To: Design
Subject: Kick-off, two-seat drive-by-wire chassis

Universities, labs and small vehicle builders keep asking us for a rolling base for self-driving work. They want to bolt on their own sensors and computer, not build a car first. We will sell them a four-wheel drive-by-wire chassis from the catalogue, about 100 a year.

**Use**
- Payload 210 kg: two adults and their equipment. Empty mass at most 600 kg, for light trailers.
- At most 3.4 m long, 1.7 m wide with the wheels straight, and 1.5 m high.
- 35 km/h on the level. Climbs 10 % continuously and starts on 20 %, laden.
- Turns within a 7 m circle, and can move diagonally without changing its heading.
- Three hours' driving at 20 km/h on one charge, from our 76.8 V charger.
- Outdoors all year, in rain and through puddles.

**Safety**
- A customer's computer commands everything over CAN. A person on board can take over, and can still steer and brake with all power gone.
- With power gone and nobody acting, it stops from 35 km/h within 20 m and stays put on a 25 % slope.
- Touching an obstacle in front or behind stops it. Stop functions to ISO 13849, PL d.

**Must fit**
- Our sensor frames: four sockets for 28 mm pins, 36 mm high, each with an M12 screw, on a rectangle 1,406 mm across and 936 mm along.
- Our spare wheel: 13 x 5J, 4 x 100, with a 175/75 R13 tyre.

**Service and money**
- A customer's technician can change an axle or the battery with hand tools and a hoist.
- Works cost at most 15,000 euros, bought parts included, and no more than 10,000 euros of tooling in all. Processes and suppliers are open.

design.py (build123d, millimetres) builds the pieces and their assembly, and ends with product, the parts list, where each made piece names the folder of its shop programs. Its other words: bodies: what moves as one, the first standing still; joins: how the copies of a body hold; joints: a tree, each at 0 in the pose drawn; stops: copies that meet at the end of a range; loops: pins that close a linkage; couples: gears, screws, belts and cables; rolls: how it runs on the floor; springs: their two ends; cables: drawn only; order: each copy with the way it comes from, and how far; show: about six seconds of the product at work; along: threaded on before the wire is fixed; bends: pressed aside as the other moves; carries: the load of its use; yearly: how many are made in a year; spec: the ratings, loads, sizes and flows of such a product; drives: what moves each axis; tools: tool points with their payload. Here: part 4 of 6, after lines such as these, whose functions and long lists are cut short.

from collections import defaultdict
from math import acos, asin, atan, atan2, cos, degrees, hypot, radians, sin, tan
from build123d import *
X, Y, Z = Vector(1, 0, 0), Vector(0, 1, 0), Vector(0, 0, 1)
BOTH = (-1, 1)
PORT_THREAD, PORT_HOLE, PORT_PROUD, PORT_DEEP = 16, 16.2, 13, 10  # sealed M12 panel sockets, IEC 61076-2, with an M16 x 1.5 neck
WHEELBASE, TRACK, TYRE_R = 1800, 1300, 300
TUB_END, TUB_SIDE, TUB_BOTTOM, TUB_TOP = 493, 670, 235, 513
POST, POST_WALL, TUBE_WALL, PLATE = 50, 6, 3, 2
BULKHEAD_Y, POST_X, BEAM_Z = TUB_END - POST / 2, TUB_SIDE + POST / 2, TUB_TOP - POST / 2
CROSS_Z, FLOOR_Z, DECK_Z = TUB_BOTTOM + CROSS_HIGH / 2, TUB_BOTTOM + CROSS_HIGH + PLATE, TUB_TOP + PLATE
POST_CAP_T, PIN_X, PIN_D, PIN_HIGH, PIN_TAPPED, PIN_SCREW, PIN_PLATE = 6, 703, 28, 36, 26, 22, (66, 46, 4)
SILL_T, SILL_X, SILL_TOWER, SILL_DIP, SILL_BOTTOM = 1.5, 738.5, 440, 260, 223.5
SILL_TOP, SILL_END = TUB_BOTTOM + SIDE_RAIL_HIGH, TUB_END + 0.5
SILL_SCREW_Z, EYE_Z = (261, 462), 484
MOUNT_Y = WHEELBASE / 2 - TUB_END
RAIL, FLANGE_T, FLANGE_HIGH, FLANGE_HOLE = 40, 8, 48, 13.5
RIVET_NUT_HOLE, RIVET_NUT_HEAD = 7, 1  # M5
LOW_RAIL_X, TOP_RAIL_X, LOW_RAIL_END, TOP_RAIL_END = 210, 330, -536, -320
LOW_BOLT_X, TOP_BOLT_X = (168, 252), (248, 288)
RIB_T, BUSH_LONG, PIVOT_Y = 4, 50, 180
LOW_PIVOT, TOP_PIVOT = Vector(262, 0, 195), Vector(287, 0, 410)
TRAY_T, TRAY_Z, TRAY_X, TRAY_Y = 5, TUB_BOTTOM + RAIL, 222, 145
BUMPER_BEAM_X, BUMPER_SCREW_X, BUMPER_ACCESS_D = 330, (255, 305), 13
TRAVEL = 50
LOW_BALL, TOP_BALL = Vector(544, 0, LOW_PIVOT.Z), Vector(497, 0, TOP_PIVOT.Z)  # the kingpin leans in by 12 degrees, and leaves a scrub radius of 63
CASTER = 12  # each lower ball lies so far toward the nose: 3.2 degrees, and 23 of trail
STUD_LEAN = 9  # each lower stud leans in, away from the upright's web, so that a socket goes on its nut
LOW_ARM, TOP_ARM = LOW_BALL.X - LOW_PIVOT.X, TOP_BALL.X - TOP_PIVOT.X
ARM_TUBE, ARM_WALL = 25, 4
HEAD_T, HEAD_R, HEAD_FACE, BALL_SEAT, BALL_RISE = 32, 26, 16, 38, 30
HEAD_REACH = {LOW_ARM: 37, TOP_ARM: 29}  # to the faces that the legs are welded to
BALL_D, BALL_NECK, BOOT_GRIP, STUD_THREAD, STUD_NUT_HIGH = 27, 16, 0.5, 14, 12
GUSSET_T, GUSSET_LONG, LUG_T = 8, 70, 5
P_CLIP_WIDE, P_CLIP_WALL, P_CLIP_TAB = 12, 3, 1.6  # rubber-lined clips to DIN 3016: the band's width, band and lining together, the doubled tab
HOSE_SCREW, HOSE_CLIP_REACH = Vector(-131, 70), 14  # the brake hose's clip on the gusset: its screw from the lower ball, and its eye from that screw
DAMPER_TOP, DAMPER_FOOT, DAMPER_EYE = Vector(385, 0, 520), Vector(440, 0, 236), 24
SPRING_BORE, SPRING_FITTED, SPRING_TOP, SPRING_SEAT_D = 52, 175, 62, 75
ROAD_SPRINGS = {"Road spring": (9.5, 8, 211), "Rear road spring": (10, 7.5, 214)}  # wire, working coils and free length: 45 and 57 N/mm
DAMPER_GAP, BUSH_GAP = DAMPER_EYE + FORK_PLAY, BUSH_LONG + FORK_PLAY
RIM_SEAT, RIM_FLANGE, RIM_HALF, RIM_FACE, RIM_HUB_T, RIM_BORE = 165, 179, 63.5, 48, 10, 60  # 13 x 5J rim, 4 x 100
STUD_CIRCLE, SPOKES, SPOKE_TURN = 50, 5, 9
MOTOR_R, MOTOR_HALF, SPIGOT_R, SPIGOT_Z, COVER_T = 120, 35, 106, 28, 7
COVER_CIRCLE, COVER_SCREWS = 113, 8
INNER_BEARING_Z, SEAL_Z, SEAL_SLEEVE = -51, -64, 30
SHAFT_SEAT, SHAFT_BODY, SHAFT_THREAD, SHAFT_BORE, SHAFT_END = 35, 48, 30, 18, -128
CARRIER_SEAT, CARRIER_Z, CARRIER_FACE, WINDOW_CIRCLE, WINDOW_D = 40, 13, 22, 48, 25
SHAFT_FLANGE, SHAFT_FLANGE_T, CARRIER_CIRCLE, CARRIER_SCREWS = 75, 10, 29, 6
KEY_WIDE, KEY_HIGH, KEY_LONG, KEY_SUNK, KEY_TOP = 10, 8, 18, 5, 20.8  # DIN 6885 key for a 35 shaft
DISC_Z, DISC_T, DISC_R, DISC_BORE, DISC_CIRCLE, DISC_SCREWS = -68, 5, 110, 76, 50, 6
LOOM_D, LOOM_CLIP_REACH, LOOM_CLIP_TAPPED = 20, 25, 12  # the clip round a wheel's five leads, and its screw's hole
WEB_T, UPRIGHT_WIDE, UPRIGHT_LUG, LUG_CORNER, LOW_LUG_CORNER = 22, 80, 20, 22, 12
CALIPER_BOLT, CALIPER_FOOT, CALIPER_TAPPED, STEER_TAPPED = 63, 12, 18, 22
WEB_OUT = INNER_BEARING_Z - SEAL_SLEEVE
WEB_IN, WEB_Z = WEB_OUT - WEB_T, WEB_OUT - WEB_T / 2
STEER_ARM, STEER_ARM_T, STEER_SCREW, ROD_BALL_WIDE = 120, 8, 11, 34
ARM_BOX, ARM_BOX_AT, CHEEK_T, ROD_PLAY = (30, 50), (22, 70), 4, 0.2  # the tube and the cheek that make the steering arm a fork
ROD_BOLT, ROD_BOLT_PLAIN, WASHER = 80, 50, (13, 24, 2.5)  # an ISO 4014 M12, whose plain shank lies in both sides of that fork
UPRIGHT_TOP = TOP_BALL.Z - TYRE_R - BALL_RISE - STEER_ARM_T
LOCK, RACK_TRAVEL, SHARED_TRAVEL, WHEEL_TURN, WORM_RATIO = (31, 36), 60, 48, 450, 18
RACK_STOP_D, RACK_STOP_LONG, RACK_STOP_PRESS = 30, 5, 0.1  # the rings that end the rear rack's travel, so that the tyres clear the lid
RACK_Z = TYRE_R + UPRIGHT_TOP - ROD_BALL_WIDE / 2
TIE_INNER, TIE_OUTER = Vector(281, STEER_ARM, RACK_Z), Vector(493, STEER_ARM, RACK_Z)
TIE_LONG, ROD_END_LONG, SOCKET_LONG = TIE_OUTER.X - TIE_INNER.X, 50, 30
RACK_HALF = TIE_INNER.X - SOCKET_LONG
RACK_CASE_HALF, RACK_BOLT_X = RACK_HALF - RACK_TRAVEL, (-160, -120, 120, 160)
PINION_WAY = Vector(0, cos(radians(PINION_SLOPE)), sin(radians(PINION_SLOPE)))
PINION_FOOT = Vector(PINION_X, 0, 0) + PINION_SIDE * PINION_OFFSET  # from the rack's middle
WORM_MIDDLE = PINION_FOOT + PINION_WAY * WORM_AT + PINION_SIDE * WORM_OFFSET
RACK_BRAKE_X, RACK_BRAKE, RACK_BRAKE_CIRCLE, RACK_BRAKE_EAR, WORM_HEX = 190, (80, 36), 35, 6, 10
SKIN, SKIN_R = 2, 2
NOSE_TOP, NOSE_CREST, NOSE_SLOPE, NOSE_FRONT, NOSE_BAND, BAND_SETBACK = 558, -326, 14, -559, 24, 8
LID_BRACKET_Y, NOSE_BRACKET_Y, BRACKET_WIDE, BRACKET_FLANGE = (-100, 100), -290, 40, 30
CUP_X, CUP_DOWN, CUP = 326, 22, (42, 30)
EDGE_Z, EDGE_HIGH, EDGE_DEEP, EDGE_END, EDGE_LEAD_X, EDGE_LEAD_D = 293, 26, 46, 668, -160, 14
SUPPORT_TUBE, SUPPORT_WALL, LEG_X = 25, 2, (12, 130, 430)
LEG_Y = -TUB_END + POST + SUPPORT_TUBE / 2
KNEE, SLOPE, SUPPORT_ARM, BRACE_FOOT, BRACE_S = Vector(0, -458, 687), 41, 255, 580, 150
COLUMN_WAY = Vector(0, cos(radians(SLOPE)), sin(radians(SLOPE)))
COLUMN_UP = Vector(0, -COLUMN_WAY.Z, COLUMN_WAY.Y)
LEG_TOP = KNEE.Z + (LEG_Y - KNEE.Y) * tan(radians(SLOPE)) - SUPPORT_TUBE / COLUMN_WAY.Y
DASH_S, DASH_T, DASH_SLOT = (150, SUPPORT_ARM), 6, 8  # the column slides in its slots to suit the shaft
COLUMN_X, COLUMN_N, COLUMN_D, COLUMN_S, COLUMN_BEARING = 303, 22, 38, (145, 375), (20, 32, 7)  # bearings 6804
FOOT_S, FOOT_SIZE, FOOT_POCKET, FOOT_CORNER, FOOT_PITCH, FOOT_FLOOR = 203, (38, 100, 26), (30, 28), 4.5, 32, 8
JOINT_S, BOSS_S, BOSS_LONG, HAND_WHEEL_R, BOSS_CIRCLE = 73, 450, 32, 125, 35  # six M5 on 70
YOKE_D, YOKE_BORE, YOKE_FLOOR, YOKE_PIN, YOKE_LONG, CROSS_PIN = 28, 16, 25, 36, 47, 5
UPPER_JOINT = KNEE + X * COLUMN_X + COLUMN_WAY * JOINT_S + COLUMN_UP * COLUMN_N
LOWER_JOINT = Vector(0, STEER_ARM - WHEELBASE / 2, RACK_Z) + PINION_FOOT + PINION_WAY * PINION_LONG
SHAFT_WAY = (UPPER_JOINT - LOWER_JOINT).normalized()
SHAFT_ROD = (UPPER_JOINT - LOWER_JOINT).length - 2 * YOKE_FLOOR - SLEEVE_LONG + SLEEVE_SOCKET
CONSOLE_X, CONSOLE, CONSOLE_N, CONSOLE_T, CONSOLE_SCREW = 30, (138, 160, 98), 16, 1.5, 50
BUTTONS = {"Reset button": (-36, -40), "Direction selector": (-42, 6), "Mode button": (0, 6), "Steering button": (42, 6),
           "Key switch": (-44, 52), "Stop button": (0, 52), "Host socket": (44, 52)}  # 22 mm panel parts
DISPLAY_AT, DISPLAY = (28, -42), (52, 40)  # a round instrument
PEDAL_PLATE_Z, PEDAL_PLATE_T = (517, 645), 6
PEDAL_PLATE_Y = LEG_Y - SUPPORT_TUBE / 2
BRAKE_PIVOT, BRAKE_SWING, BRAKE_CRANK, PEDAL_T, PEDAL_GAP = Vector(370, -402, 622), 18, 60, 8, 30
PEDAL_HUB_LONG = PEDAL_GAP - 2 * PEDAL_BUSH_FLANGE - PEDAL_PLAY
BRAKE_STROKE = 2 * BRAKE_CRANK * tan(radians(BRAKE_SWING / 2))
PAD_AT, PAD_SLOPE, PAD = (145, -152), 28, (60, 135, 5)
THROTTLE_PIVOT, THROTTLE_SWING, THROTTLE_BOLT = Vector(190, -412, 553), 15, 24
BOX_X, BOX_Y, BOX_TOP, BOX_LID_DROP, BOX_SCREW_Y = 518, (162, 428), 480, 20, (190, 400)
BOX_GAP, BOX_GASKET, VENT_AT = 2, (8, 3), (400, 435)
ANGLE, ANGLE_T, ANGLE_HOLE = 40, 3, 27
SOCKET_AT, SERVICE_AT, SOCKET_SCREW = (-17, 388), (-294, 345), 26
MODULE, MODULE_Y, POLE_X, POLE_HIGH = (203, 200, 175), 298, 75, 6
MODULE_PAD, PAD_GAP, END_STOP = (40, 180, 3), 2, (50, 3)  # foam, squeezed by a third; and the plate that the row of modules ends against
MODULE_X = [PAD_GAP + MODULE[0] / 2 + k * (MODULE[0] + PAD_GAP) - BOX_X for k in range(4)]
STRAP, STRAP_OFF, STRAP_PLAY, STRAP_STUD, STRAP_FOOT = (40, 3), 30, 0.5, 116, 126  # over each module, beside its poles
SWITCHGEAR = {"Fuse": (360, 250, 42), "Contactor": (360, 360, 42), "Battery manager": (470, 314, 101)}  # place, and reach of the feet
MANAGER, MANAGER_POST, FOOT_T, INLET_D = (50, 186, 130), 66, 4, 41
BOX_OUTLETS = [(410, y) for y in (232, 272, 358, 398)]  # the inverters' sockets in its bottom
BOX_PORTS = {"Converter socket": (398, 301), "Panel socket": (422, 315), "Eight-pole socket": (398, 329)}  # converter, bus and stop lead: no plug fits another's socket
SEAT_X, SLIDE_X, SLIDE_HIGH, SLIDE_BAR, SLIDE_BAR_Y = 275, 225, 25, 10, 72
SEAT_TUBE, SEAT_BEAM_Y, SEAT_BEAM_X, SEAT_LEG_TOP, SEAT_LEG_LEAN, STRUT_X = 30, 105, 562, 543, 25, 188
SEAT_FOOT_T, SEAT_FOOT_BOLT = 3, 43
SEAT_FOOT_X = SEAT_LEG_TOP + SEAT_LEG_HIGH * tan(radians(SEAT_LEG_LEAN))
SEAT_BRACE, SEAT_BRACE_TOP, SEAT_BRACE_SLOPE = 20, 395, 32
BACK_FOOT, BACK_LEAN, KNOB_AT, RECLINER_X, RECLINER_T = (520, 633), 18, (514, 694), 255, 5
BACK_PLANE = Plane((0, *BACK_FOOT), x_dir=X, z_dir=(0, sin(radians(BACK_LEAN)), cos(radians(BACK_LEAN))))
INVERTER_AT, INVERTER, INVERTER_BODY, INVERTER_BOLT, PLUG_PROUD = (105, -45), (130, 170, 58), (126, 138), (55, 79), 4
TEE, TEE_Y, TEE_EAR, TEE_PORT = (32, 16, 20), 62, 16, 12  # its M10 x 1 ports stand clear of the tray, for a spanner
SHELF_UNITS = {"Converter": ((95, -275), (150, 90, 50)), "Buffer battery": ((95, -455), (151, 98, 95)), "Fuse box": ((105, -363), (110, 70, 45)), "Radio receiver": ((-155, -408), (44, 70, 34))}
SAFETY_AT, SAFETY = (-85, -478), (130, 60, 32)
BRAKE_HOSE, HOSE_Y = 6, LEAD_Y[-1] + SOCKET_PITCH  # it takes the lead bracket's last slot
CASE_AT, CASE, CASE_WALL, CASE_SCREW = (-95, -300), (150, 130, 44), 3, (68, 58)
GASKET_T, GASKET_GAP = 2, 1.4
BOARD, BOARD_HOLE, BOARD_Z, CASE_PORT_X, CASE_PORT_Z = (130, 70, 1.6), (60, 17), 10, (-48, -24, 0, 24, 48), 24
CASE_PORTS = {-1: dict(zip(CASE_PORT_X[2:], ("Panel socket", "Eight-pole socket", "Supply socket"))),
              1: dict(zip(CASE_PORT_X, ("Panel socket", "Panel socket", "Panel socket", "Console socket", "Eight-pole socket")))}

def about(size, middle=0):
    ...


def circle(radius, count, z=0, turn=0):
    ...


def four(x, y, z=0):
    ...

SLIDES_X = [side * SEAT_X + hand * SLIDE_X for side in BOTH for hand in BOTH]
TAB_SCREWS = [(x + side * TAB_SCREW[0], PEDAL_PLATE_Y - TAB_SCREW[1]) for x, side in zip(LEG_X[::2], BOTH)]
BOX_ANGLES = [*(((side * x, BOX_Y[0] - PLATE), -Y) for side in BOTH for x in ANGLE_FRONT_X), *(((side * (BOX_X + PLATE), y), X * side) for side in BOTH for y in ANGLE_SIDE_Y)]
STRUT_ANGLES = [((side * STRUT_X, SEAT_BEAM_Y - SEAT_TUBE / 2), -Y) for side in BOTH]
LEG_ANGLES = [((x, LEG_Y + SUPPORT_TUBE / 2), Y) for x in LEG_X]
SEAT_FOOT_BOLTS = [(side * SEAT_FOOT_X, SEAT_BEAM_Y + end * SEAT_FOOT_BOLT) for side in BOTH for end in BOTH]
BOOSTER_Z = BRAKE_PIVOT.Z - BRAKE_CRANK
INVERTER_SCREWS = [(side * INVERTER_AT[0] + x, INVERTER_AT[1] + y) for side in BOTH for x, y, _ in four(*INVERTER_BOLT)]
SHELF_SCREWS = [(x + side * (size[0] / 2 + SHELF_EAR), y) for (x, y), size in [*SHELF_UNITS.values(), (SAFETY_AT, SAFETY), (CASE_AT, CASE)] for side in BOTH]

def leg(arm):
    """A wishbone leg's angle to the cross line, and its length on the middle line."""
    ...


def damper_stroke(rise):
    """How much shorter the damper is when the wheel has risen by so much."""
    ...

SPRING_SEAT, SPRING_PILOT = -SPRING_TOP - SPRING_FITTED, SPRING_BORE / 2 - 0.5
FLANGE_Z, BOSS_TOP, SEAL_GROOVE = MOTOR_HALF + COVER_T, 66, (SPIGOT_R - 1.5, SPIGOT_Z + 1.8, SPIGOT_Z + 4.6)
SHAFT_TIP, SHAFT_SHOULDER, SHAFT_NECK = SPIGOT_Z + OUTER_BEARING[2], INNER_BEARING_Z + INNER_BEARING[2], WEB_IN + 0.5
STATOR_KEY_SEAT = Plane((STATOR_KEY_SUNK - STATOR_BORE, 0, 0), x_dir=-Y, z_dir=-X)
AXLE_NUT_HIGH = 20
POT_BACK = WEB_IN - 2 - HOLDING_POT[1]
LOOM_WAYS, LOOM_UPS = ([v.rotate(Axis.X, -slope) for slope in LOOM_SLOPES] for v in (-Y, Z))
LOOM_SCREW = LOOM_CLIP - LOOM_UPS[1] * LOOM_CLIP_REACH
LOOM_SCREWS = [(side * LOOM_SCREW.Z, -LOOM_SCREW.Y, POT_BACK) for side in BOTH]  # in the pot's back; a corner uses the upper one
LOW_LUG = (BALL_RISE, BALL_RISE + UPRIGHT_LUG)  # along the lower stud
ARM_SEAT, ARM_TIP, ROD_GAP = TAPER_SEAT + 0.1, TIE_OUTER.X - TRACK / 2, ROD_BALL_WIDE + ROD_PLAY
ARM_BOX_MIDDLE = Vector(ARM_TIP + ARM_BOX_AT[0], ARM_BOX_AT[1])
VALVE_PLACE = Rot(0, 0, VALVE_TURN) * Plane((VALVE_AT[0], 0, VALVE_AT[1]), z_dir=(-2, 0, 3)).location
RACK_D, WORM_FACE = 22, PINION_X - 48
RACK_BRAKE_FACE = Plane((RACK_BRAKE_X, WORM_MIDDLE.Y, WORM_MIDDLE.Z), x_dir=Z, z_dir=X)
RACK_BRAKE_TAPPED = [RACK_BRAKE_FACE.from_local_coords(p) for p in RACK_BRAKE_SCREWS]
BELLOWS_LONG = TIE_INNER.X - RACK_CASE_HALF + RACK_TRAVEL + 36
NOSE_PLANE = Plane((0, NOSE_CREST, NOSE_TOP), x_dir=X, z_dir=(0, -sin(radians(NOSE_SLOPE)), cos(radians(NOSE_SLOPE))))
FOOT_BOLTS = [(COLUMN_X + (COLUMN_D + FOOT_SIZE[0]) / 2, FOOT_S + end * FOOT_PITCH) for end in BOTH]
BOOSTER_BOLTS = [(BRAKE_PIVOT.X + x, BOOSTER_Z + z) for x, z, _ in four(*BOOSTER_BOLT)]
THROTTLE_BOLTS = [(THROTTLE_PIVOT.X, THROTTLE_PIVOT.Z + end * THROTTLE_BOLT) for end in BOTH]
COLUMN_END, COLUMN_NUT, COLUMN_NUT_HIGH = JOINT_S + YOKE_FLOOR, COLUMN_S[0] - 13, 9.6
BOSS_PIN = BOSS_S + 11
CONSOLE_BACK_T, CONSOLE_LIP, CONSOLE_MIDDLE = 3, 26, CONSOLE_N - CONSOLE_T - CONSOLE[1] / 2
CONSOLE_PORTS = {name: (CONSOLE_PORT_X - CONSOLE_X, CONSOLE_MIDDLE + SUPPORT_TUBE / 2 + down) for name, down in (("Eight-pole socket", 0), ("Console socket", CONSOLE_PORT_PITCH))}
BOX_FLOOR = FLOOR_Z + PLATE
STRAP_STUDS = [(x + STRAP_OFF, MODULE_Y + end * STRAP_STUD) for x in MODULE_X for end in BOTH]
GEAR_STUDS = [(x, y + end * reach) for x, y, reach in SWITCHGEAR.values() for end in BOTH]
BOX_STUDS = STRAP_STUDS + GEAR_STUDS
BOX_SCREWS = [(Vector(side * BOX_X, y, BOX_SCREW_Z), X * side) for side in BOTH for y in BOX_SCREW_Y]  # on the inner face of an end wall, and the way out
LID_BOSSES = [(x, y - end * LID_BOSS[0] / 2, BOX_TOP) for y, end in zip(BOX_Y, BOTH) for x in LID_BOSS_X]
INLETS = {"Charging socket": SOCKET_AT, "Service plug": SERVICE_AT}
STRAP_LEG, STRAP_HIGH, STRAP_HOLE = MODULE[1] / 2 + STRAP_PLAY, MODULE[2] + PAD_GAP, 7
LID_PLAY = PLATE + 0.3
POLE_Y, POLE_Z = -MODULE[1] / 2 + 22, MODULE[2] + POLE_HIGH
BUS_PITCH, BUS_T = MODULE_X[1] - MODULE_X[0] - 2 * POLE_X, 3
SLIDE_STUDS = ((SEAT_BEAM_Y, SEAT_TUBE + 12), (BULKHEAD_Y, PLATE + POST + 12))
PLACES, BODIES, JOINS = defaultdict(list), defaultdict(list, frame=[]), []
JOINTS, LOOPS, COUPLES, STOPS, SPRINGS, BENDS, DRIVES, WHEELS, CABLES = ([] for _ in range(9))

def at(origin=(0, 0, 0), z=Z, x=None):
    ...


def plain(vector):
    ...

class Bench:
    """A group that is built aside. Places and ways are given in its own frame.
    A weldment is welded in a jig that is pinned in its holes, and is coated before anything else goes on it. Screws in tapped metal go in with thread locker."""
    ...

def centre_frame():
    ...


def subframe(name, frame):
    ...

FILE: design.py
def wishbone(corner, frame, word, ball, arm, stud_way, sleeve, ahead=Vector(), hose=0):
    """stud_way: the way its ball stud points, into the sleeve. ahead: from where its legs' lines meet to the ball. hose: the way of y to the brake hose's clip."""
    b, up = Bench(f"{corner} {word.lower()} wishbone", frame * Pos(ball), f"{corner} {word.lower()} arm"), Z if stud_way.Z > 0 else -Z
    head, tubes, eyes = b.put(word + " head", at(ahead, -Z if ahead.Y < 0 else Z, X)), [], []
    for end in BOTH:
        along = Vector(-1, 0).rotate(Axis.Z, -end * leg(arm)[0])
        tubes.append(b.put(word + " leg", at(along * HEAD_REACH[arm], Z * end, along), along, weld=head))
        eyes.append(b.put("Pivot eye", at((-arm, end * PIVOT_Y, 0), Y, X), -X, weld=tubes[-1]))
    if word == "Lower":
        gusset = b.put("Damper gusset", at((0, 0, ARM_TUBE / 2)), weld=tubes)
        for y in (DAMPER_GAP / 2 + LUG_T, -DAMPER_GAP / 2):
            b.put("Damper lug", at(DAMPER_FOOT - ball + Y * y, -Y, X), weld=gusset)
    for end, eye in zip(BOTH, eyes):
        place = at((-arm, end * PIVOT_Y, 0), Y)
        JOINS.append([b.unit([("Bush shell", place), ("Bush sleeve", place, "frame")], Y * end)[0], eye, "press"])
    housing, boot, stud = b.unit([("Ball housing", at(ahead, up)), ("Lower ball boot" if word == "Lower" else "Ball boot", at(ahead, up, X)), ("Ball stud", at(ahead, stud_way), corner + " upright")], -up)
    JOINS.extend([[housing, head, "press"], [stud, sleeve, "press"]])
    BENDS.append([boot, stud])
    b.put("Circlip", at(ahead + up * (HEAD_T / 2), up, -X), up, 70)
    if hose:
        seat = Vector(HOSE_SCREW.X, hose * HOSE_SCREW.Y, ARM_TUBE / 2 + GUSSET_T)
        b.put("Hose clip", at(seat, Z, -X), Z, 30)
        b.screws("Button screw M5x10", [seat + Z * P_CLIP_TAB], Z)
    return b


def bearing(b, name, place, way, travel, inner_body, outer_body):
    return b.unit([(name + " outer ring", place, outer_body), (name + " inner ring", place, inner_body)], way, travel)


def hub_motor(corner, frame):
    fixed, wheel = corner + " upright", corner + " wheel"
    b = Bench(corner + " motor", frame, fixed)
    shaft = b.put("Motor shaft")
    carrier = b.put("Stator carrier")
    b.screws("Button screw M8x20", circle(CARRIER_CIRCLE, CARRIER_SCREWS, CARRIER_FACE), Z)
    b.put("Stator key", Pos(STATOR_KEY_SEAT.origin) * Rot(0, 0, 180), -X, 12, press=carrier)
    core, _, _ = b.unit([("Stator core",), ("Stator winding",), ("Hall board",)], -Z, 170)
    JOINS.append([core, carrier, "press"])
    groove = sum(SEAL_GROOVE[1:]) / 2
    inner, outer = Bench(corner + " inner cover", frame, wheel), Bench(corner + " outer cover", frame, wheel)
    cover = inner.put("Inner cover")
    rings = bearing(inner, "Inner bearing", Pos(0, 0, INNER_BEARING_Z), Z, 40, fixed, wheel)
    JOINS.append([rings[0], cover, "press"])  # the outer rings turn under the load, so they are the tight ones; the cover is warmed for them
    inner.put("Bearing clip", Pos(0, 0, SHAFT_SHOULDER), Z, 20)
    inner.put("Shaft seal", Pos(0, 0, SEAL_Z), -Z, 30, press=cover)
    inner.put("Cover seal", Pos(0, 0, -groove), Z, 20)
    b.mount(inner, -Z, 120)
    rotor = b.put("Rotor", body=wheel)
    b.screws("Button screw M6x20", circle(COVER_CIRCLE, COVER_SCREWS, -FLANGE_Z), -Z, wheel)
    cover = outer.put("Outer cover")
    rings = bearing(outer, "Outer bearing", Pos(0, 0, SPIGOT_Z), -Z, 40, fixed, wheel)
    JOINS.append([rings[0], cover, "press"])
    outer.put("Cover seal", Pos(0, 0, groove), -Z, 20)
    outer.put("Wheel stud", [Pos(p) for p in circle(STUD_CIRCLE, 4)], -Z, 50, press=cover)
    b.mount(outer, Z, 40)
    b.screws("Button screw M6x20", circle(COVER_CIRCLE, COVER_SCREWS, FLANGE_Z), Z, wheel)
    b.put("Brake disc", Pos(0, 0, DISC_Z - DISC_T), -Z, 70, wheel)
    b.screws("Button screw M8x20", circle(DISC_CIRCLE, DISC_SCREWS, DISC_Z - DISC_T), -Z, wheel)
    b.put("Seal sleeve", Pos(0, 0, WEB_OUT), -Z, 80)
    b.put("Key", Pos(SHAFT_SEAT / 2 - KEY_SUNK, 0, WEB_Z), X, 12, press=shaft)
    return b, shaft, core, rotor


HUB = at((TRACK / 2, 0, TYRE_R), X, Z)

def suspension(corner, frame, tub):
    """One corner, built aside. tub: the way of y along which the tub lies."""
    b = Bench(corner + " corner", frame, corner + " upright")
    lower, upper, damper, rod, wheel = (f"{corner} {part}" for part in ("lower arm", "upper arm", "damper", "damper rod", "wheel"))
    hand = b.way(X)[0]
    low_ball = LOW_BALL - Y * hand * CASTER
    upright = b.put("Upright" if hand > 0 else "Right upright", HUB)
    lean = Z.rotate(Axis.Y, -STUD_LEAN)
    sleeve = b.put("Taper sleeve", at(low_ball, lean), -lean, 30, press=upright)
    b.mount(wishbone(corner, frame, "Lower", LOW_BALL, LOW_ARM, lean, sleeve, low_ball - LOW_BALL, tub), -lean)
    b.put("Stud nut", at(low_ball + lean * LOW_LUG[1], lean, Y), [lean * (STUD_NUT_HIGH + 10), X * -70])  # tightened through the upper lug, before the steering arm covers its hole
    fork = Bench(corner + " steering fork", frame * Pos(TRACK / 2, 0, TYRE_R + UPRIGHT_TOP), b.body)
    arm = fork.put("Steering arm", at(Z * STEER_ARM_T / 2, Z * tub, X))
    box = fork.put("Steering box", at((ARM_BOX_MIDDLE.X, tub * ARM_BOX_MIDDLE.Y, 0), Y, -Z), -Z, weld=arm)
    fork.put("Steering cheek", at(Z * -(ROD_GAP + CHEEK_T / 2), Z * tub, X), -Z, weld=box)
    b.mount(fork, Y * tub)
    sleeve = b.put("Taper sleeve", at(TOP_BALL, -Z), Z, 30, press=upright)
    b.screws("Button screw M10x25", [(TRACK / 2 + WEB_Z, side * STEER_SCREW, TYRE_R + UPRIGHT_TOP + STEER_ARM_T) for side in BOTH], Z)
    axis = (DAMPER_TOP - DAMPER_FOOT).normalized()
    strut = Bench(corner + " strut", frame * at(DAMPER_TOP, axis, Y.cross(axis)), damper)
    body, piston, bumper = strut.unit([("Damper body",), ("Damper rod", Location(), rod), ("Bump stop", Pos(0, 0, SPRING_SEAT + 5), rod)])
    spring = strut.put("Road spring" if corner.startswith("front") else "Rear road spring", Pos(0, 0, SPRING_SEAT), Z, 280)
    strut.put("Spring collar", Pos(0, 0, -SPRING_TOP))
    strut.put("Collar lock ring", Pos(0, 0, 7 - SPRING_TOP))
    b.mount(strut, Z, 260)
    b.bolts("Bolt M10x50", [DAMPER_FOOT + Y * (DAMPER_GAP / 2 + LUG_T)], Y, DAMPER_GAP + 2 * LUG_T, lower)
    b.mount(wishbone(corner, frame, "Upper", TOP_BALL, TOP_ARM, -Z, sleeve), Z, 220)
    b.put("Stud nut", at(TOP_BALL - Z * (BALL_RISE + UPRIGHT_LUG), -Z), [Z * -(STUD_NUT_HIGH + 4), Y * -70 * tub])
    motor, shaft, stator, rotor = hub_motor(corner, frame * HUB)
    b.mount(motor, X)
    b.nuts("Axle nut", [(TRACK / 2 + WEB_IN, 0, TYRE_R)], -X, 28)  # tightened to 300 Nm
    potting = b.copy("Lead potting", HUB * Rot(0, 0, 45 - 45 * tub))
    b.steps.append({"put": [potting], "in_place": "poured"})
    JOINS.append([potting, shaft, "glue"])
    for name, side in (("Caliper", tub), ("Holding brake", -tub)):
        b.put(name, HUB * Rot(0, 0, 90 + 90 * side), Y * side)
        b.screws("Cap screw M8x25", [(TRACK / 2 + WEB_Z, side * (UPRIGHT_WIDE / 2 + CALIPER_FOOT), TYRE_R + end * CALIPER_BOLT) for end in BOTH], Y * side)
    seat = Vector(TRACK / 2 + POT_BACK, tub * LOOM_SCREW.Y, TYRE_R + LOOM_SCREW.Z)
    b.put("Loom clip", at(seat, -X, (0, tub * LOOM_UPS[1].Y, LOOM_UPS[1].Z)), -X, 30)
    b.screws("Button screw M5x10", [seat - X * P_CLIP_TAB], -X)

    swing = degrees(asin(TRAVEL / LOW_ARM))
    b.joint(corner + " suspension", "hinge", "frame", lower, LOW_PIVOT, -Y, [-swing, swing], holds_by=[spring, piston])
    b.joint(corner + " kingpin", "ball", lower, b.body, low_ball, (TOP_BALL - low_ball).normalized(), {"tilt": [-12, 12], "lean": [-12, 12], "turn": sorted((-tub * LOCK[0], tub * LOCK[1]))})
    b.joint(corner + " upper pivot", "hinge", "frame", upper, TOP_PIVOT, -Y, [-14.2, 14.2])
    b.joint(corner + " damper eye", "hinge", "frame", damper, DAMPER_TOP, -Y, [-1.5, 1.5])
    b.joint(corner + " damper stroke", "slide", damper, rod, DAMPER_FOOT, axis, [damper_stroke(-TRAVEL), damper_stroke(TRAVEL)])
    b.joint(corner + " wheel", "hinge", b.body, wheel, (TRACK / 2, 0, TYRE_R), X * hand)
    LOOPS.extend([{"between": [upper, b.body], "at": b.point(TOP_BALL), "type": "ball"}, {"between": [rod, lower], "at": b.point(DAMPER_FOOT), "axis": b.way(Y)}])
    STOPS.extend({"joint": corner + " suspension", "at": end * swing, "between": [stop, body]} for end, stop in zip(BOTH, (piston, bumper)))
    SPRINGS.append({"copy": spring, "from": [damper, strut.point((0, 0, -SPRING_TOP))], "to": [rod, strut.point((0, 0, SPRING_SEAT))]})
    DRIVES.append({"joint": corner + " wheel", "by": [stator, rotor], "rated": 70, "peak": 180, "speed": 2220, "brake": True})  # the holding brake, 165 Nm
    return b


def yoke(centre, way, pin):
    return at(centre, way, pin)


def cross_pin(b, middle, way, long, others, body=None):
    b.put(f"Spring pin {CROSS_PIN}x{long}", at(Vector(middle) - way * (long / 2), way), way, long + 6, body, press=others)


SHAFT_PIN = SHAFT_WAY.cross(COLUMN_UP).normalized()
# The shaft's lower yoke is turned by the angle between the two bends, so that the joints cancel each other's uneven running.
YOKE_PHASE = SHAFT_WAY.cross(COLUMN_WAY).get_signed_angle(SHAFT_WAY.cross(PINION_WAY), SHAFT_WAY)
LOWER_PIN = SHAFT_PIN.rotate(Axis((0, 0, 0), SHAFT_WAY), YOKE_PHASE)
PINION_PIN = PINION_WAY.cross(LOWER_PIN).normalized()


def axle_module(name, frame):
    b = Bench(name + " axle", frame)
    b.mount(subframe(name, frame))
    rack, pinion, worm, middle = name + " rack", name + " pinion", name + " worm", Vector(0, STEER_ARM, RACK_Z)
    motor = at(middle + Vector(WORM_FACE, WORM_MIDDLE.Y, WORM_MIDDLE.Z), X, PINION_WAY)
    gear, face = Bench(name + " steering gear", frame), Pos(middle) * RACK_BRAKE_FACE.location
    housing, bar, shaft, stator, rotor = gear.unit([("Rack housing", at(middle)), ("Rack bar", at(middle), rack), ("Pinion", at(middle + PINION_FOOT, PINION_WAY, PINION_PIN), pinion),
                                                    ("Steering motor", motor), ("Steering rotor", motor, worm)])
    gear.unit([("Rack cap", face)] if name == "front" else [("Rack brake", face), ("Rack brake disc", face * Rot(0, 0, Z.get_signed_angle(PINION_WAY, X)), worm)], X)
    gear.screws("Cap screw M4x12", [middle + p + X * RACK_BRAKE_EAR for p in RACK_BRAKE_TAPPED], X, then=[X * RACK_BRAKE[1]])
    b.mount(gear, Z, 300)
    b.screws("Bolt M8x20", [(x, STEER_ARM, TRAY_Z) for x in RACK_BOLT_X], -Z)
    travel = RACK_TRAVEL - (RACK_STOP_LONG if name == "rear" else 0)
    b.joint(rack, "slide", "frame", rack, middle, X, [-travel, travel])
    b.joint(pinion, "hinge", "frame", pinion, middle + PINION_FOOT, PINION_WAY)
    b.joint(worm, "hinge", "frame", worm, motor.position, X)
    COUPLES.extend([{"follows": pinion, "drive": rack, "ratio": -WHEEL_TURN / RACK_TRAVEL, "between": [shaft, bar], "unit": True},
                    {"follows": worm, "drive": pinion, "ratio": WORM_RATIO, "between": [rotor, shaft], "unit": True}])
    # 400 W at 1350 rpm are 2.8 Nm, which give 4700 N through the worm (72 %) and the pinion. The rear brake's 4 Nm hold 9400 N.
    DRIVES.append({"joint": rack, "by": [stator, rotor], "rated": 3000, "peak": 4500, "speed": 60, "brake": name == "rear"})
    b.put("Inverter", [at((side * INVERTER_AT[0], INVERTER_AT[1], TRAY_Z + TRAY_T), Z, X * side) for side in BOTH], [Z * 20, Y * -75, Z * 260])
    b.screws("Cap screw M5x14", [(*p, TRAY_Z + TRAY_T + 8) for p in INVERTER_SCREWS], Z)
    b.put("Brake tee" if name == "front" else "Brake valve", Pos(0, TEE_Y, TRAY_Z + TRAY_T), Z, 300)
    b.screws("Button screw M5x10", [(0, TEE_Y - TEE_EAR, TRAY_Z + TRAY_T + FOOT_T)], Z)
    for side in BOTH:
        corner = f"{name} {'left' if b.way(X * side)[0] > 0 else 'right'}"
        c = Bench(corner, frame * Rot(0, 0, 90 - 90 * side), corner + " tie rod")
        c.steps = b.steps
        inner, outer = (Vector(p.X, side * p.Y, p.Z) for p in (TIE_INNER, TIE_OUTER))
        if name == "rear":
            stop = c.put("Rack stop", at((RACK_HALF - RACK_STOP_LONG, inner.Y, inner.Z), X), X, 20, rack, press=bar)
            STOPS.append({"joint": rack, "at": -side * travel, "between": [stop, housing]})
        c.unit([("Tie socket", at(inner, X), rack), ("Tie rod", at(inner, X))], X)
        collar = Vector(RACK_CASE_HALF, inner.Y, inner.Z)
        boot, _ = c.unit([("Bellows", at(collar, X, Z), "frame"), ("Bellows band", at(collar, X, Z), "frame")], X, 320)
        JOINS.append([boot, housing, "press"])  # stretched on, and clamped by its band
        SPRINGS.append({"copy": boot, "from": ["frame", c.point(collar)], "to": [c.body, c.point(collar + X * BELLOWS_LONG)]})
        c.nuts("Thin nut M12", [outer - X * (ROD_END_LONG + 6)], X, 40)
        c.unit([("Rod end", at(outer, x=X)), ("Rod ball", at(outer), corner + " upright")], X, 40)
        c.mount(suspension(corner, c.frame, side), X, 350)
        for end in BOTH:
            c.bolts("Bolt M12x75", [p + Y * end * (PIVOT_Y + BUSH_GAP / 2 + RIB_T) for p in (LOW_PIVOT, TOP_PIVOT)], Y * end, BUSH_GAP + 2 * RIB_T, "frame")
        c.bolts("Bolt M10x50", [DAMPER_TOP + Y * (DAMPER_GAP / 2 + RIB_T)], Y, DAMPER_GAP + 2 * RIB_T, "frame")
        top, held = outer + Z * (ROD_BALL_WIDE / 2 + STEER_ARM_T), corner + " upright"
        under = top - Z * (STEER_ARM_T + ROD_GAP + CHEEK_T)
        c.put("Washer M12", at(top), Z, 20, held)
        c.put("Rod bolt", at(top + Z * WASHER[2]), Z, ROD_BOLT + 2, held)
        c.put("Washer M12", at(under, -Z), -Z, 34, held)
        c.nuts("Lock nut M12", [under - Z * WASHER[2]], -Z, 30, held)
        c.joint(corner + " tie joint", "ball", rack, c.body, inner, X, {"tilt": [-20, 20], "lean": [-20, 20], "turn": [-5, 5]})
        LOOPS.append({"between": [c.body, corner + " upright"], "at": c.point(outer), "type": "ball"})
        CORNERS[corner] = (c.frame, side)
    if name == "front":
        joint = LOWER_JOINT - frame.position
        lower, _, YOKES["lower"] = b.unit([("Yoke", yoke(joint, -PINION_WAY, PINION_PIN), pinion), ("Joint cross", at(joint, PINION_PIN.cross(LOWER_PIN), PINION_PIN), "lower cross"),
                                           ("Yoke", yoke(joint, SHAFT_WAY, LOWER_PIN), "steering shaft")], PINION_WAY)
        cross_pin(b, joint - PINION_WAY * YOKE_PIN, -PINION_PIN if PINION_PIN.Z < 0 else PINION_PIN, YOKE_D, [lower, shaft], pinion)
        electronics(b)
    return b


def ports(b, name, spots, out, wall, travel=20):
    """Sealed sockets or plugs, in from outside, with their nuts behind the wall."""
    b.put(name, [at(p, out) for p in spots], out, travel)
    b.nuts("Port nut", [Vector(p) - out * wall for p in spots], -out, PORT_DEEP)


def electronics(b):
    top = TRAY_Z + TRAY_T
    for name, (spot, _) in SHELF_UNITS.items():
        b.put(name, at((*spot, top)), Z, 300)
    b.put("Safety controller", at((*SAFETY_AT, top)), Z, 300)
    box = Bench("control unit", b.frame * Pos(*CASE_AT, top))
    case = box.put("Control case")
    for end in BOTH:
        for x, name in CASE_PORTS[end].items():
            ports(box, name, [(x, end * CASE[1] / 2, CASE_PORT_Z)], Y * end, CASE_WALL)
    box.put("Control board", Pos(0, 0, BOARD_Z), Z, 50)
    box.screws("Tapping screw 2.9x9.5", four(*BOARD_HOLE, BOARD_Z + BOARD[2]), Z)
    box.put("Case gasket", Pos(0, 0, CASE[2] - GASKET_GAP), glue=case)
    box.put("Control lid", Pos(0, 0, CASE[2]))
    box.screws("Tapping screw 2.9x9.5", four(*CASE_SCREW, CASE[2] + SKIN), Z)
    b.mount(box, Z, 300)
    b.screws("Button screw M5x10", [(*p, top + FOOT_T) for p in SHELF_SCREWS], Z)


def floor_angles(b, angles, to):
    for (spot, way), other in zip(angles, to):
        b.put("Floor angle", at((*spot, FLOOR_Z), Z, way.cross(Z)), way, weld=other)


def floor_bolts(b, angles, then=()):
    b.bolts("Bolt M8x16", [Vector(*spot, FLOOR_Z + ANGLE_T) + way * ANGLE_HOLE for spot, way in angles], Z, ANGLE_T + PLATE, then=then)


def battery():
    b = Bench("battery")
    box = b.put("Battery box")
    floor_angles(b, BOX_ANGLES, [box] * len(BOX_ANGLES))
    b.put("Lid boss", [Pos(p) for p in LID_BOSSES], Z, 40, weld=box)
    b.put("End stop", at((MODULE_X[-1] + MODULE[0] / 2 + PAD_GAP, sum(BOX_Y) / 2, BOX_FLOOR), X, Y), [X * 40, Z * 220], weld=box)
    b.put("Clinch stud", [at((*p, FLOOR_Z)) for p in BOX_STUDS], -Z, 30, press=box)  # clinch parts are of the hardened kind that 304 needs
    for spot, out in BOX_SCREWS:
        b.put("Clinch nut", at(spot, -out), -out, 20, press=box)
    b.put("Power socket", [at((*p, FLOOR_Z), -Z, -X) for p in BOX_OUTLETS], -Z, 20)
    b.nuts("Power socket nut", [(*p, BOX_FLOOR) for p in BOX_OUTLETS], Z, PORT_DEEP)
    for name, spot in BOX_PORTS.items():
        ports(b, name, [(*spot, FLOOR_Z)], -Z, PLATE)
    ports(b, "Vent plug", [(VENT_AT[0], BOX_Y[1] + PLATE, VENT_AT[1])], Y, PLATE)
    for name, (x, z) in INLETS.items():
        b.put(name, at((x, BOX_Y[0] - PLATE, z), -Y, X), -Y)
        b.screws("Cap screw M4x8", [(x + u, BOX_Y[0], z + v) for u, v, _ in four(SOCKET_SCREW, SOCKET_SCREW)], Y, then=[Y * 40, Z * 220])
    beside = lambda x: at((x, MODULE_Y, BOX_FLOOR + END_STOP[0] - MODULE_PAD[0] / 2 - 2), X, Z)
    b.put("Module pad", beside(-BOX_X), X, 20, glue=box)
    for k, x in enumerate(MODULE_X, 1):
        module = Bench(f"module {k}")
        module.put("Module pad", beside(x + MODULE[0] / 2), X, 20, glue=module.put("Battery module", at((x, MODULE_Y, BOX_FLOOR))))
        b.mount(module, Z, 220)
    for k, x in enumerate(MODULE_X, 1):
        strap = Bench(f"strap {k}", Pos(x + STRAP_OFF, MODULE_Y, BOX_FLOOR))
        strap.put("Module pad", at(Z * STRAP_HIGH, -Z, X), -Z, 200, glue=strap.put("Module strap"))
        b.mount(strap, Z, 220)
    b.nuts("Lock nut M6", [(*p, BOX_FLOOR + STRAP[1]) for p in STRAP_STUDS], Z, 13)
    for name, (x, y, _) in SWITCHGEAR.items():
        b.put(name, at((x, y, BOX_FLOOR)), Z, 220)
    b.nuts("Lock nut M6", [(*p, BOX_FLOOR + FOOT_T) for p in GEAR_STUDS], Z, 12)
    links = [Vector((x0 + x1) / 2, MODULE_Y + POLE_Y, BOX_FLOOR + POLE_Z) for x0, x1 in zip(MODULE_X, MODULE_X[1:])]
    b.put("Bus bar", [at(p) for p in links])
    b.screws("Button screw M6x12", [p + Vector(x, 0, BUS_T) for p in links for x in about(BUS_PITCH)], Z)
    lid = Bench("battery lid")
    lid.put("Battery gasket", way=-Z, glue=lid.put("Battery lid"))
    b.mount(lid)
    b.screws("Sealing screw M8x16", [Vector(p) + Z * SILL_T for p in LID_BOSSES], Z)  # with the seats off, the lid opens where the pack stands
    for spot, out in BOX_SCREWS:
        b.screws("Button screw M5x8", [spot + out * (LID_PLAY + SILL_T)], out)
    return b


SLOPE_FRAME = at(KNEE, COLUMN_UP, X)


def steering_support():
    b = Bench("steering support")
    legs, arms = [b.put("Support leg", at((LEG_X[0], LEG_Y, 0), -X, Z))], []
    tie = b.put("Support tie", at((0, LEG_Y, LEG_TOP - 26)), X, weld=legs)
    legs.append(b.put("Support leg", at((LEG_X[1], LEG_Y, 0), -X, Z), X, weld=tie))
    plate = b.put("Pedal plate", at((0, PEDAL_PLATE_Y, 0), -Y, X), -Y, weld=legs[1])
    legs.append(b.put("Support leg", at((LEG_X[2], LEG_Y, 0), -X, Z), Y, weld=plate))
    for x in (PEDAL_GAP / 2, -PEDAL_GAP / 2 - LUG_T):
        b.put("Pedal lug", at(BRAKE_PIVOT + X * x, X, Y), Y, weld=plate)
    for x, upright in zip(LEG_X, legs):
        b.put("Leg crush tube", at((x, LEG_Y, BEAM_Z), Y), Y, 40, weld=upright)
        arms.append(b.put("Support arm", at(KNEE + X * x - COLUMN_UP * SUPPORT_TUBE / 2, COLUMN_UP, COLUMN_WAY), COLUMN_UP, weld=upright))
        b.put("Support brace", Pos(x, 0, 0), Y, weld=[upright, arms[-1]])
    b.put("Support tie", SLOPE_FRAME * Pos(0, SUPPORT_ARM - 30, -SUPPORT_TUBE / 2), COLUMN_UP, weld=arms[:2])
    b.put("Dash plate", SLOPE_FRAME, COLUMN_UP, weld=arms[1:])
    back = b.put("Console back", CONSOLE_FRAME, COLUMN_WAY, weld=arms[0])
    floor_angles(b, LEG_ANGLES, legs)
    for side, x, upright in zip(BOTH, LEG_X[::2], legs[::2]):
        b.put("Support tab", at((x, PEDAL_PLATE_Y, DECK_Z + PLATE / 2), Z * side, X * side), -Y, weld=upright)
    for side in BOTH:
        b.put("Clinch nut", [CONSOLE_FRAME * at((side * (CONSOLE[0] / 2 - CONSOLE_BACK_T), end * CONSOLE_SCREW, CONSOLE_LIP - 9), X * -side) for end in BOTH], X * -side, 20, press=back)
    for name, spot in CONSOLE_PORTS.items():
        ports(b, name, [(CONSOLE_FRAME * Pos(spot)).position], -COLUMN_WAY, CONSOLE_BACK_T)

    face = at((BRAKE_PIVOT.X, PEDAL_PLATE_Y - PEDAL_PLATE_T, BOOSTER_Z), -Y, X)
    booster, piston = b.unit([("Brake booster", face), ("Brake piston", face, "brake piston")], -Y)
    b.screws("Cap screw M6x16", [(x, PEDAL_PLATE_Y, z) for x, z in BOOSTER_BOLTS], Y)
    pedal = Bench("pedal", at(BRAKE_PIVOT, X, Y), "brake pedal")
    lever = pedal.put("Brake lever")
    hub = pedal.put("Pedal hub", weld=lever)
    along = Vector(1, 0).rotate(Axis.Z, -PAD_SLOPE)
    pedal.put("Brake pad", at(PAD_AT, Z.cross(along), along), Z.cross(along), weld=lever)
    for end in BOTH:
        pedal.put("Pedal bush", at(Z * end * PEDAL_HUB_LONG / 2, Z * end), Z * end, 30, press=hub)
    b.mount(pedal, Y, 150)
    b.put("Shoulder screw 10x40", at(BRAKE_PIVOT - X * (PEDAL_GAP / 2 + LUG_T), -X), -X, 56)
    b.nuts("Lock nut M8", [BRAKE_PIVOT + X * (PEDAL_GAP / 2 + LUG_T)], X, 14)
    clevis = BRAKE_PIVOT + Vector(0, BRAKE_STROKE / 2, -BRAKE_CRANK)
    b.put("Shoulder screw 8x16", at(clevis - X * 8, -X), -X, 30, "brake piston")
    b.nuts("Lock nut M6", [clevis + X * 8], X, 12, "brake piston")
    b.joint("brake", "slide", "frame", "brake piston", clevis, -Y, [0, BRAKE_STROKE])
    b.joint("brake pedal", "hinge", "frame", "brake pedal", BRAKE_PIVOT, -X, [0, BRAKE_SWING])
    LOOPS.append({"between": ["brake piston", "brake pedal"], "at": plain(clevis), "axis": [1, 0, 0], "type": "slot", "along": plain((BRAKE_PIVOT - clevis).normalized())})
    DRIVES.append({"joint": "brake", "by": [booster, piston], "rated": 3000, "peak": 4000, "speed": 100, "brake": False})
    case, lever = b.unit([("Accelerator case", at(THROTTLE_PIVOT, X, Y)), ("Accelerator lever", at(THROTTLE_PIVOT, X, Y), "accelerator")], Y, 150)
    b.screws("Cap screw M6x16", [(x, PEDAL_PLATE_Y - PEDAL_PLATE_T, z) for x, z in THROTTLE_BOLTS], -Y)
    b.joint("accelerator", "hinge", "frame", "accelerator", THROTTLE_PIVOT, -X, [0, THROTTLE_SWING], holds_by=[case, lever])
    STOPS.extend({"joint": "accelerator", "at": angle, "between": [lever, case]} for angle in (0, THROTTLE_SWING))

    console = Bench("console", CONSOLE_FRAME)
    console.put("Console")
    for name, spot in BUTTONS.items():
        console.put(name, at((*spot, CONSOLE[2] + CONSOLE_T)))
    console.nuts("Panel nut", [(*spot, CONSOLE[2]) for spot in BUTTONS.values()], -Z, 110)
    console.put("Display", at((*DISPLAY_AT, CONSOLE[2] + CONSOLE_T)))
    console.nuts("Display nut", [(*DISPLAY_AT, CONSOLE[2])], -Z, 110)
    b.mount(console, COLUMN_WAY)
    for side in BOTH:
        b.screws("Button screw M5x8", [console.point((side * (CONSOLE[0] / 2 + CONSOLE_T), end * CONSOLE_SCREW, CONSOLE_LIP - 9)) for end in BOTH], X * side)
    return b


CONSOLE_FRAME = at(KNEE + X * CONSOLE_X + COLUMN_WAY * SUPPORT_ARM + COLUMN_UP * CONSOLE_MIDDLE, COLUMN_WAY, X)
COLUMN_FRAME = at(KNEE + X * COLUMN_X + COLUMN_UP * COLUMN_N, COLUMN_WAY, COLUMN_UP)


def steering_column(b):
    shaft = Bench("steering shaft", body="steering shaft")
    sleeve = shaft.put("Shaft sleeve", at(LOWER_JOINT + SHAFT_WAY * YOKE_FLOOR, SHAFT_WAY, LOWER_PIN))
    rod = shaft.put("Shaft rod", at(UPPER_JOINT - SHAFT_WAY * (YOKE_FLOOR + SHAFT_ROD), SHAFT_WAY, SHAFT_PIN), SHAFT_WAY, weld=sleeve)
    below, _, above = shaft.unit([("Yoke", yoke(UPPER_JOINT, -SHAFT_WAY, SHAFT_PIN)), ("Joint cross", at(UPPER_JOINT, COLUMN_UP.cross(SHAFT_PIN), COLUMN_UP), "upper cross"),
                                  ("Yoke", yoke(UPPER_JOINT, COLUMN_WAY, COLUMN_UP), "hand wheel")], SHAFT_WAY)
    cross_pin(shaft, UPPER_JOINT - SHAFT_WAY * YOKE_PIN, SHAFT_PIN, YOKE_D, [below, rod])
    b.mount(shaft, [SHAFT_WAY * 30, Z * 10, (SHAFT_WAY + Z * 0.2) * 100, Z * 300])
    cross_pin(b, LOWER_JOINT + SHAFT_WAY * YOKE_PIN, LOWER_PIN if LOWER_PIN.X > 0 else -LOWER_PIN, YOKE_D, [YOKES["lower"], sleeve], "steering shaft")

    column = Bench("column", COLUMN_FRAME)
    tube = column.put("Column tube", Pos(0, 0, COLUMN_S[0]))
    column.put("Column foot", at((-COLUMN_N, (COLUMN_D + FOOT_SIZE[0]) / 2, FOOT_S), X, Y), Y, weld=tube)  # the seam stops 30 short of the bearing seat
    races = [bearing(column, "Column bearing", Pos(0, 0, z), way, 30, "hand wheel", "frame") for z, way in ((COLUMN_S[0], -Z), (COLUMN_S[1] - COLUMN_BEARING[2], Z))]
    spindle = column.put("Column shaft", way=Z, travel=300, body="hand wheel", press=races[1][1])  # the lower bearing slides, and the nut takes up its play
    JOINS.extend([outer, tube, "press"] for outer, _ in races)
    column.put("Column nut", Pos(0, 0, COLUMN_S[0] - COLUMN_NUT_HIGH), -Z, 60, "hand wheel")
    boss = column.put("Wheel boss", Pos(0, 0, BOSS_S), body="hand wheel")
    cross_pin(column, (0, 0, BOSS_PIN), X, 36, [boss, spindle], "hand wheel")
    column.put("Hand wheel", at((0, 0, BOSS_S + BOSS_LONG), Z, -Y), body="hand wheel")
    column.screws("Button screw M5x12", circle(BOSS_CIRCLE, 6, BOSS_S + BOSS_LONG + 4), Z, "hand wheel")
    b.mount(column, [COLUMN_WAY * 30, COLUMN_UP * 200])
    b.bolts("Cap screw M8x25", [(SLOPE_FRAME * Pos(*p, FOOT_FLOOR)).position for p in FOOT_BOLTS], COLUMN_UP, FOOT_FLOOR + DASH_T)
    cross_pin(b, UPPER_JOINT + COLUMN_WAY * YOKE_PIN, COLUMN_UP, YOKE_D, [above, spindle], "hand wheel")

    # The hand wheel turns with the front pinion, through both universal joints.
    b.joint("hand wheel", "hinge", "frame", "hand wheel", UPPER_JOINT, COLUMN_WAY, [-WHEEL_TURN - 2, WHEEL_TURN + 2])
    b.joint("upper cross", "hinge", "hand wheel", "upper cross", UPPER_JOINT, COLUMN_UP, [-1, 52])
    b.joint("upper yoke", "hinge", "upper cross", "steering shaft", UPPER_JOINT, SHAFT_PIN, [-29, 24])
    b.joint("lower cross", "hinge", "steering shaft", "lower cross", LOWER_JOINT, LOWER_PIN, [-25, 30])
    LOOPS.extend({"between": ["lower cross", "front pinion"], "at": plain(LOWER_JOINT + PINION_PIN * end * 15), "axis": plain(PINION_PIN)} for end in BOTH)


def bracket_place(side, y):
    return at((side * (TOP_RAIL_X + RAIL / 2 + RIVET_NUT_HEAD), y, BEAM_Z), Z, Y * -side)

def covers(b, name, frame):
    """Nose and front lid, or tail and rear lid."""
    end = Bench(name, frame)
    end.steps = b.steps
    nose = Bench(name + " shell", frame)
    top = nose.put("Nose top")
    nose.put("Nose wall", way=-Z, travel=350, weld=top)
    nose.put("Nose bracket", [bracket_place(side, NOSE_BRACKET_Y) for side in BOTH], -Z, 350, weld=top)
    nose.put("Finger cup", [NOSE_PLANE.location * Pos(side * CUP_X, -CUP_DOWN, SKIN) for side in BOTH], NOSE_PLANE.z_dir, glue=top)
    end.mount(nose, -Y, 400)
    end.put("Safety edge", way=-Y)
    end.screws("Cap screw M6x16", [(side * x, NOSE_FRONT + PLATE, EDGE_Z) for side in BOTH for x in BUMPER_SCREW_X], Y, then=[Y * RAIL])
    lid = Bench(name + " lid", frame)
    crown = lid.put(name.capitalize() + " lid")
    lid.put("Lid bracket", [bracket_place(side, y) for side in BOTH for y in LID_BRACKET_Y], -Z, weld=crown)
    end.mount(lid, Z, 450)
    for side in BOTH:
        end.screws("Button screw M5x16", [(side * (TOP_RAIL_X + RAIL / 2 + RIVET_NUT_HEAD + SKIN), y, BEAM_Z) for y in (*LID_BRACKET_Y, NOSE_BRACKET_Y)], X * side)


def sill(b, side):
    frame = Rot(0, 0, 90 - 90 * side)
    shell, on = Bench(f"{'left' if side > 0 else 'right'} sill", frame), Bench("", frame)
    on.steps = b.steps
    shell.put("Sill cap", way=-X, weld=shell.put("Sill skin"))
    on.mount(shell, X)
    for end in BOTH:
        face = end * (SILL_END + SILL_T)
        on.screws("Button screw M5x8", [(POST_X, face, z) for z in SILL_SCREW_Z], Y * end)
        on.put("Eye bolt", at((POST_X, face, EYE_Z), Y * end, Z), Y * end, 14)
        pin = Bench(f"{shell.name} pin {end}", frame * Pos(PIN_X, end * BULKHEAD_Y, TUB_TOP + SILL_T))
        pin.put("Locating pin", Pos(0, 0, PIN_PLATE[2]), weld=pin.put("Pin plate"))
        on.mount(pin)
        on.screws("Button screw M6x12", [(PIN_X + x, end * BULKHEAD_Y, TUB_TOP + SILL_T + PIN_PLATE[2]) for x in about(2 * PIN_SCREW)], Z)


def seat_frame():
    b = Bench("seat frame")
    beam, under = b.put("Seat beam", at((0, SEAT_BEAM_Y, DECK_Z - SEAT_TUBE / 2))), DECK_Z - SEAT_TUBE
    b.put("Seat crush tube", [at((x, SEAT_BEAM_Y, DECK_Z - SEAT_TUBE / 2)) for x in SLIDES_X], Z, 40, weld=beam)
    for side in BOTH:
        down, slant = (Vector(side * sin(radians(a)), 0, -cos(radians(a))) for a in (SEAT_LEG_LEAN, 90 - SEAT_BRACE_SLOPE))
        tube = b.put("Seat leg", at((side * SEAT_LEG_TOP, SEAT_BEAM_Y, under), Y * -side, down), -Z, weld=beam)
        b.put("Seat brace", at((side * SEAT_BRACE_TOP, SEAT_BEAM_Y, under), Y * -side, slant), -Y, weld=[beam, tube])
        b.put("Seat foot", at((side * SEAT_FOOT_X, SEAT_BEAM_Y, FLOOR_Z), x=X * side), -Z, weld=tube)
    floor_angles(b, STRUT_ANGLES, b.put("Seat strut", [at((side * STRUT_X, SEAT_BEAM_Y, 0), Y, Z) for side in BOTH], -Z, weld=beam))
    return b


def seat(b, side):
    x = side * SEAT_X
    b.unit([("Seat cushion", Pos(x, 0, 0)), ("Seat back", Pos(x, 0, 0) * BACK_PLANE.location), ("Recliner knob", at((x + side * (RECLINER_X + RECLINER_T / 2), *KNOB_AT), X * side, Y * side)),
            *(("Recliner", Pos(x + hand * RECLINER_X, 0, 0)) for hand in BOTH), *(("Seat slide", Pos(x + hand * SLIDE_X, 0, DECK_Z)) for hand in BOTH), ("Slide bar", Pos(x, 0, DECK_Z))], Z, 900)
    for hand in BOTH:
        stud = x + hand * SLIDE_X
        for (y, long), then in zip(SLIDE_STUDS, ([Y * -150, X * side * 900], [Z * (TUB_BOTTOM - TUB_TOP)])):
            b.put("Lock nut M8", at((stud, y, DECK_Z - long + 12), -Z), [Z * -13, *then])


def chassis():
    b = Bench("chassis")
    b.mount(centre_frame())
    for name, frame in AXLES.items():
        end = Bench(name, frame)
        end.steps = b.steps
        end.mount(axle_module(name, frame), -Y, 200)
        end.bolts("Bolt M12x75", [(side * x, MOUNT_Y + POST, z) for side in BOTH for xs, z in ((LOW_BOLT_X, CROSS_Z), (TOP_BOLT_X, BEAM_Z)) for x in xs], Y, POST + FLANGE_T)
    for side in BOTH:
        sill(b, side)
    b.mount(battery(), Z, 300)
    floor_bolts(b, BOX_ANGLES)
    b.mount(steering_support(), Z, 400)
    b.bolts("Bolt M8x90", [(x, LEG_Y + SUPPORT_TUBE / 2, BEAM_Z) for x in LEG_X], Y, SUPPORT_TUBE + POST, then=[Y * 380, Z * 600])
    floor_bolts(b, LEG_ANGLES, [Y * 430, Z * 600])
    b.screws("Button screw M5x16", [(*p, DECK_Z + PLATE) for p in TAB_SCREWS], Z)
    for name, frame in AXLES.items():
        covers(b, name, frame)
    steering_column(b)
    b.mount(seat_frame(), Z, 400)
    floor_bolts(b, STRUT_ANGLES)
    b.bolts("Bolt M8x16", [(*p, FLOOR_Z + SEAT_FOOT_T) for p in SEAT_FOOT_BOLTS], Z, SEAT_FOOT_T + PLATE)
    for side in BOTH:
        seat(b, side)
    for x, tube in zip(SLIDES_X, ACCESS_TUBES):
        b.put("Access plug", at((x, BULKHEAD_Y, TUB_BOTTOM), -Z), -Z, 20, press=tube)
    for corner, (frame, _) in CORNERS.items():
        hub = Bench(corner, frame * HUB, corner + " wheel")
        hub.steps = b.steps
        WHEELS.append([corner + " wheel", hub.unit([("Rim",), ("Tyre",), ("Tyre valve", VALVE_PLACE)], Z, 260)[1]])
        hub.nuts("Wheel nut", circle(STUD_CIRCLE, 4, RIM_FACE + RIM_HUB_T), Z, 40)
    return b


AXLES = {"front": Pos(0, -WHEELBASE / 2, 0), "rear": Pos(0, WHEELBASE / 2, 0) * Rot(0, 0, 180)}
CORNERS, YOKES, ACCESS_TUBES = {}, {}, []
ORDER = chassis().steps


# ---------------------------------------------------------------- pieces

S235, S355, STAINLESS, SHEET_ALU, BAR_ALU = "mild steel S235", "structural steel S355", "stainless steel 304", "aluminium 5052-H32", "aluminium 6061-T6"
WHITE, GREY, BLACK, GREEN = "white paint", "#55575a paint", "black paint", "#74d183 paint"
MADE = {
    (S235, WHITE): ["Side rail", "Corner post", "Post cap", "Cross member", "Bulkhead sill", "Rear bulkhead sill", "Access tube", "Front beam", "Rear beam", "Bulkhead stud", "Axle crush tube", "Beam crush tube", "Axle dowel",
                    "Floor", "Front deck", "Rear deck", "Arch panel", "Sill skin", "Sill cap"],
    (S355, GREY): ["Rib", "Damper bridge", "Lower rail", "Upper rail", "Lower flange", "Upper flange", "Rail brace", "Lead bracket", "Axle tray", "Nose shelf", "Bumper beam"],
    (S355, BLACK): ["Lower head", "Upper head", "Lower leg", "Upper leg", "Pivot eye", "Damper gusset", "Damper lug", "Steering arm", "Steering box", "Steering cheek", "Brake lever", "Brake pad", "Pedal hub"],
    (STAINLESS, "stainless steel"): ["Support leg", "Support arm", "Support tie", "Support brace", "Support tab", "Dash plate", "Pedal plate", "Pedal lug", "Console back", "Floor angle", "Pin plate", "Locating pin", "Battery box",
                                     "Lid boss", "End stop", "Module strap",
                                     "Seat beam", "Seat leg", "Seat brace", "Seat strut", "Seat foot", "Leg crush tube", "Seat crush tube", "Column shaft", "Shaft sleeve", "Shaft rod"],
    (SHEET_ALU, WHITE): ["Nose top", "Nose wall", "Nose bracket", "Front lid", "Rear lid", "Lid bracket"],
    (SHEET_ALU, BLACK): ["Console"],
    (SHEET_ALU, "aluminium"): ["Control lid", "Battery lid"],
    (BAR_ALU, GREEN): ["Outer cover", "Inner cover"],
    (BAR_ALU, "aluminium"): ["Stator carrier", "Column tube", "Column foot"],
    (BAR_ALU, "black anodised aluminium"): ["Wheel boss"],
    ("aluminium 7075-T6", "green anodised aluminium"): ["Upright", "Right upright"],
    ("alloy steel 42CrMo4", "steel"): ["Motor shaft"],
    ("alloy steel 42CrMo4", "zinc steel"): ["Taper sleeve"],
    ("spring steel", "zinc steel"): list(ROAD_SPRINGS),
    ("copper", "copper"): ["Bus bar"],
    ("PA12", "dark grey plastic"): ["Control case"],
    ("FR4", "green plastic"): ["Control board"],
    ("acetal (POM)", "white plastic"): ["Rack stop"],
}


def thread(d, start, way, long, male=False, pitch=None):
    return {"male": male, "d": d, "pitch": pitch or {4: 0.7, 5: 0.8, 6: 1, 8: 1.25, 12: 1.75, 14: 2}[d], "from": plain(Vector(start)), "to": plain(Vector(start) + way * long)}


def bought(name, material, finish, grams, threads=(), **more):
    return {"bought": name, "material": material, "finish": finish, "grams": grams, **({"threads": list(threads)} if threads else {}), **more}


MOTOR = "frameless outer-rotor hub motor 205 x 40, 72 V 2.7 kW, keyed stator bore, with Hall sensors and thermistor"
RACK = "electric rack and pinion steering gear with 18:1 worm reducer, 12 V 400 W motor, controller and angle sensor"
BOOSTER = "electric brake booster 12 V 400 W with tandem master cylinder, pressure sensor and return spring"
SEAT = "reclining bucket seat with slides"
WHEEL = "13 x 5J alloy wheel, 4 x 100, with 175/75 R13 tyre mounted"
DAMPER, BUSH = "coil-over damper, 290 between eyes, 73 stroke, with bump stop", "rubber pivot bush 12 x 28 x 50"
BALL_JOINT, RACK_LOCK = "load-carrying press-in ball joint 38, 1:8 taper stud M14 x 1.5, with boot", "spring-applied brake 4 Nm, 12 V 12 W, sealed, with hexagon stub"
TIE, ROD_END, CARDAN = "inner tie rod with axial ball joint, M14 and M12", "female rod end M12 with flared misalignment spacers", "steering universal joint, 16 bores"
BELLOWS = "rack bellows 40 to 12, with its ear clamp"
THROTTLE = "accelerator pedal 5 V with two Hall sensors on six wires, and return spring"
BEARING_6207, BEARING_6208 = "ball bearing 6207-2RS C4, 35 x 72 x 17", "ball bearing 6208-2RS C4, 40 x 80 x 18"
INLET_THREADS = [thread(4, p, Z, 6) for p in four(SOCKET_SCREW, SOCKET_SCREW)]
PANEL_THREAD = [thread(22, (0, 0, 0), -Z, 14, True, 1)]
PORT_THREADS = [thread(PORT_THREAD, (0, 0, 0), -Z, PORT_DEEP, True, 1.5)]
BOUGHT = {
    "Rim": bought(WHEEL, "aluminium", "#eaa79f paint", 5200),
    "Tyre": bought(WHEEL, "rubber", "black rubber", 7800), "Tyre valve": bought(WHEEL, "brass", "chrome", 10),
    "Rotor": bought(MOTOR, "steel", "#2f7a3c paint", 5500, [thread(6, p, Z * -side, 14) for side in BOTH for p in circle(COVER_CIRCLE, COVER_SCREWS, side * MOTOR_HALF)]),
    "Stator core": bought(MOTOR, "electrical steel", "steel", 2900),
    "Stator winding": bought(MOTOR, "copper", "copper", 1700),
    "Hall board": bought(MOTOR, "FR4", "green plastic", 25),
    "Outer bearing outer ring": bought(BEARING_6207, "steel", "steel", 190), "Outer bearing inner ring": bought(BEARING_6207, "steel", "steel", 100),
    "Column bearing outer ring": {"bought": "BEARING 6804"}, "Column bearing inner ring": {"bought": "BEARING 6804"},
    "Inner bearing outer ring": bought(BEARING_6208, "steel", "steel", 245), "Inner bearing inner ring": bought(BEARING_6208, "steel", "steel", 125),
    "Bearing clip": bought("circlip DIN 472 80 x 2.5", "spring steel", "blackened steel", 22, flexible=True),
    "Shaft seal": bought("radial shaft seal 45 x 62 x 8, NBR", "rubber NBR", "black rubber", 20),
    "Seal sleeve": bought("hardened and ground inner ring IR 40 x 45 x 30", "steel", "steel", 78),
    "Lead potting": bought("silicone potting compound", "silicone", "black rubber", 3),
    "Axle nut": bought("all-metal self-locking flanged axle nut M30 x 1.5", "steel", "zinc steel", 115, [thread(SHAFT_THREAD, (0, 0, 0), Z, AXLE_NUT_HIGH, False, 1.5)]),
    "Cover seal": bought("O-ring 205 x 2, NBR 70", "rubber NBR", "black rubber", 2),
    "Key": bought("parallel key DIN 6885 A 10 x 8 x 18", "steel", "steel", 10),
    "Stator key": bought("parallel key DIN 6885 A 6 x 6 x 32", "steel", "steel", 9),
    "Brake disc": bought("brake disc 220 x 5", "stainless steel 420", "steel", 1200),
    "Caliper": bought("two-piston hydraulic brake caliper with pads", "aluminium", "#4fae5c paint", 900),
    "Holding brake": bought("spring-applied disc brake caliper 2.2 kN, released by a 12 V 30 W coil, with pads and release screw", "steel", BLACK, 2800,
                            [thread(5, p, Z, LOOM_CLIP_TAPPED) for p in LOOM_SCREWS]),
    "Loom clip": bought(f"rubber-lined P-clip DIN 3016, {LOOM_D} x {P_CLIP_WIDE}, for M5", "steel", "zinc steel", 12),
    "Hose clip": bought(f"rubber-lined P-clip DIN 3016, {BRAKE_HOSE} x {P_CLIP_WIDE}, for M5", "steel", "zinc steel", 6),
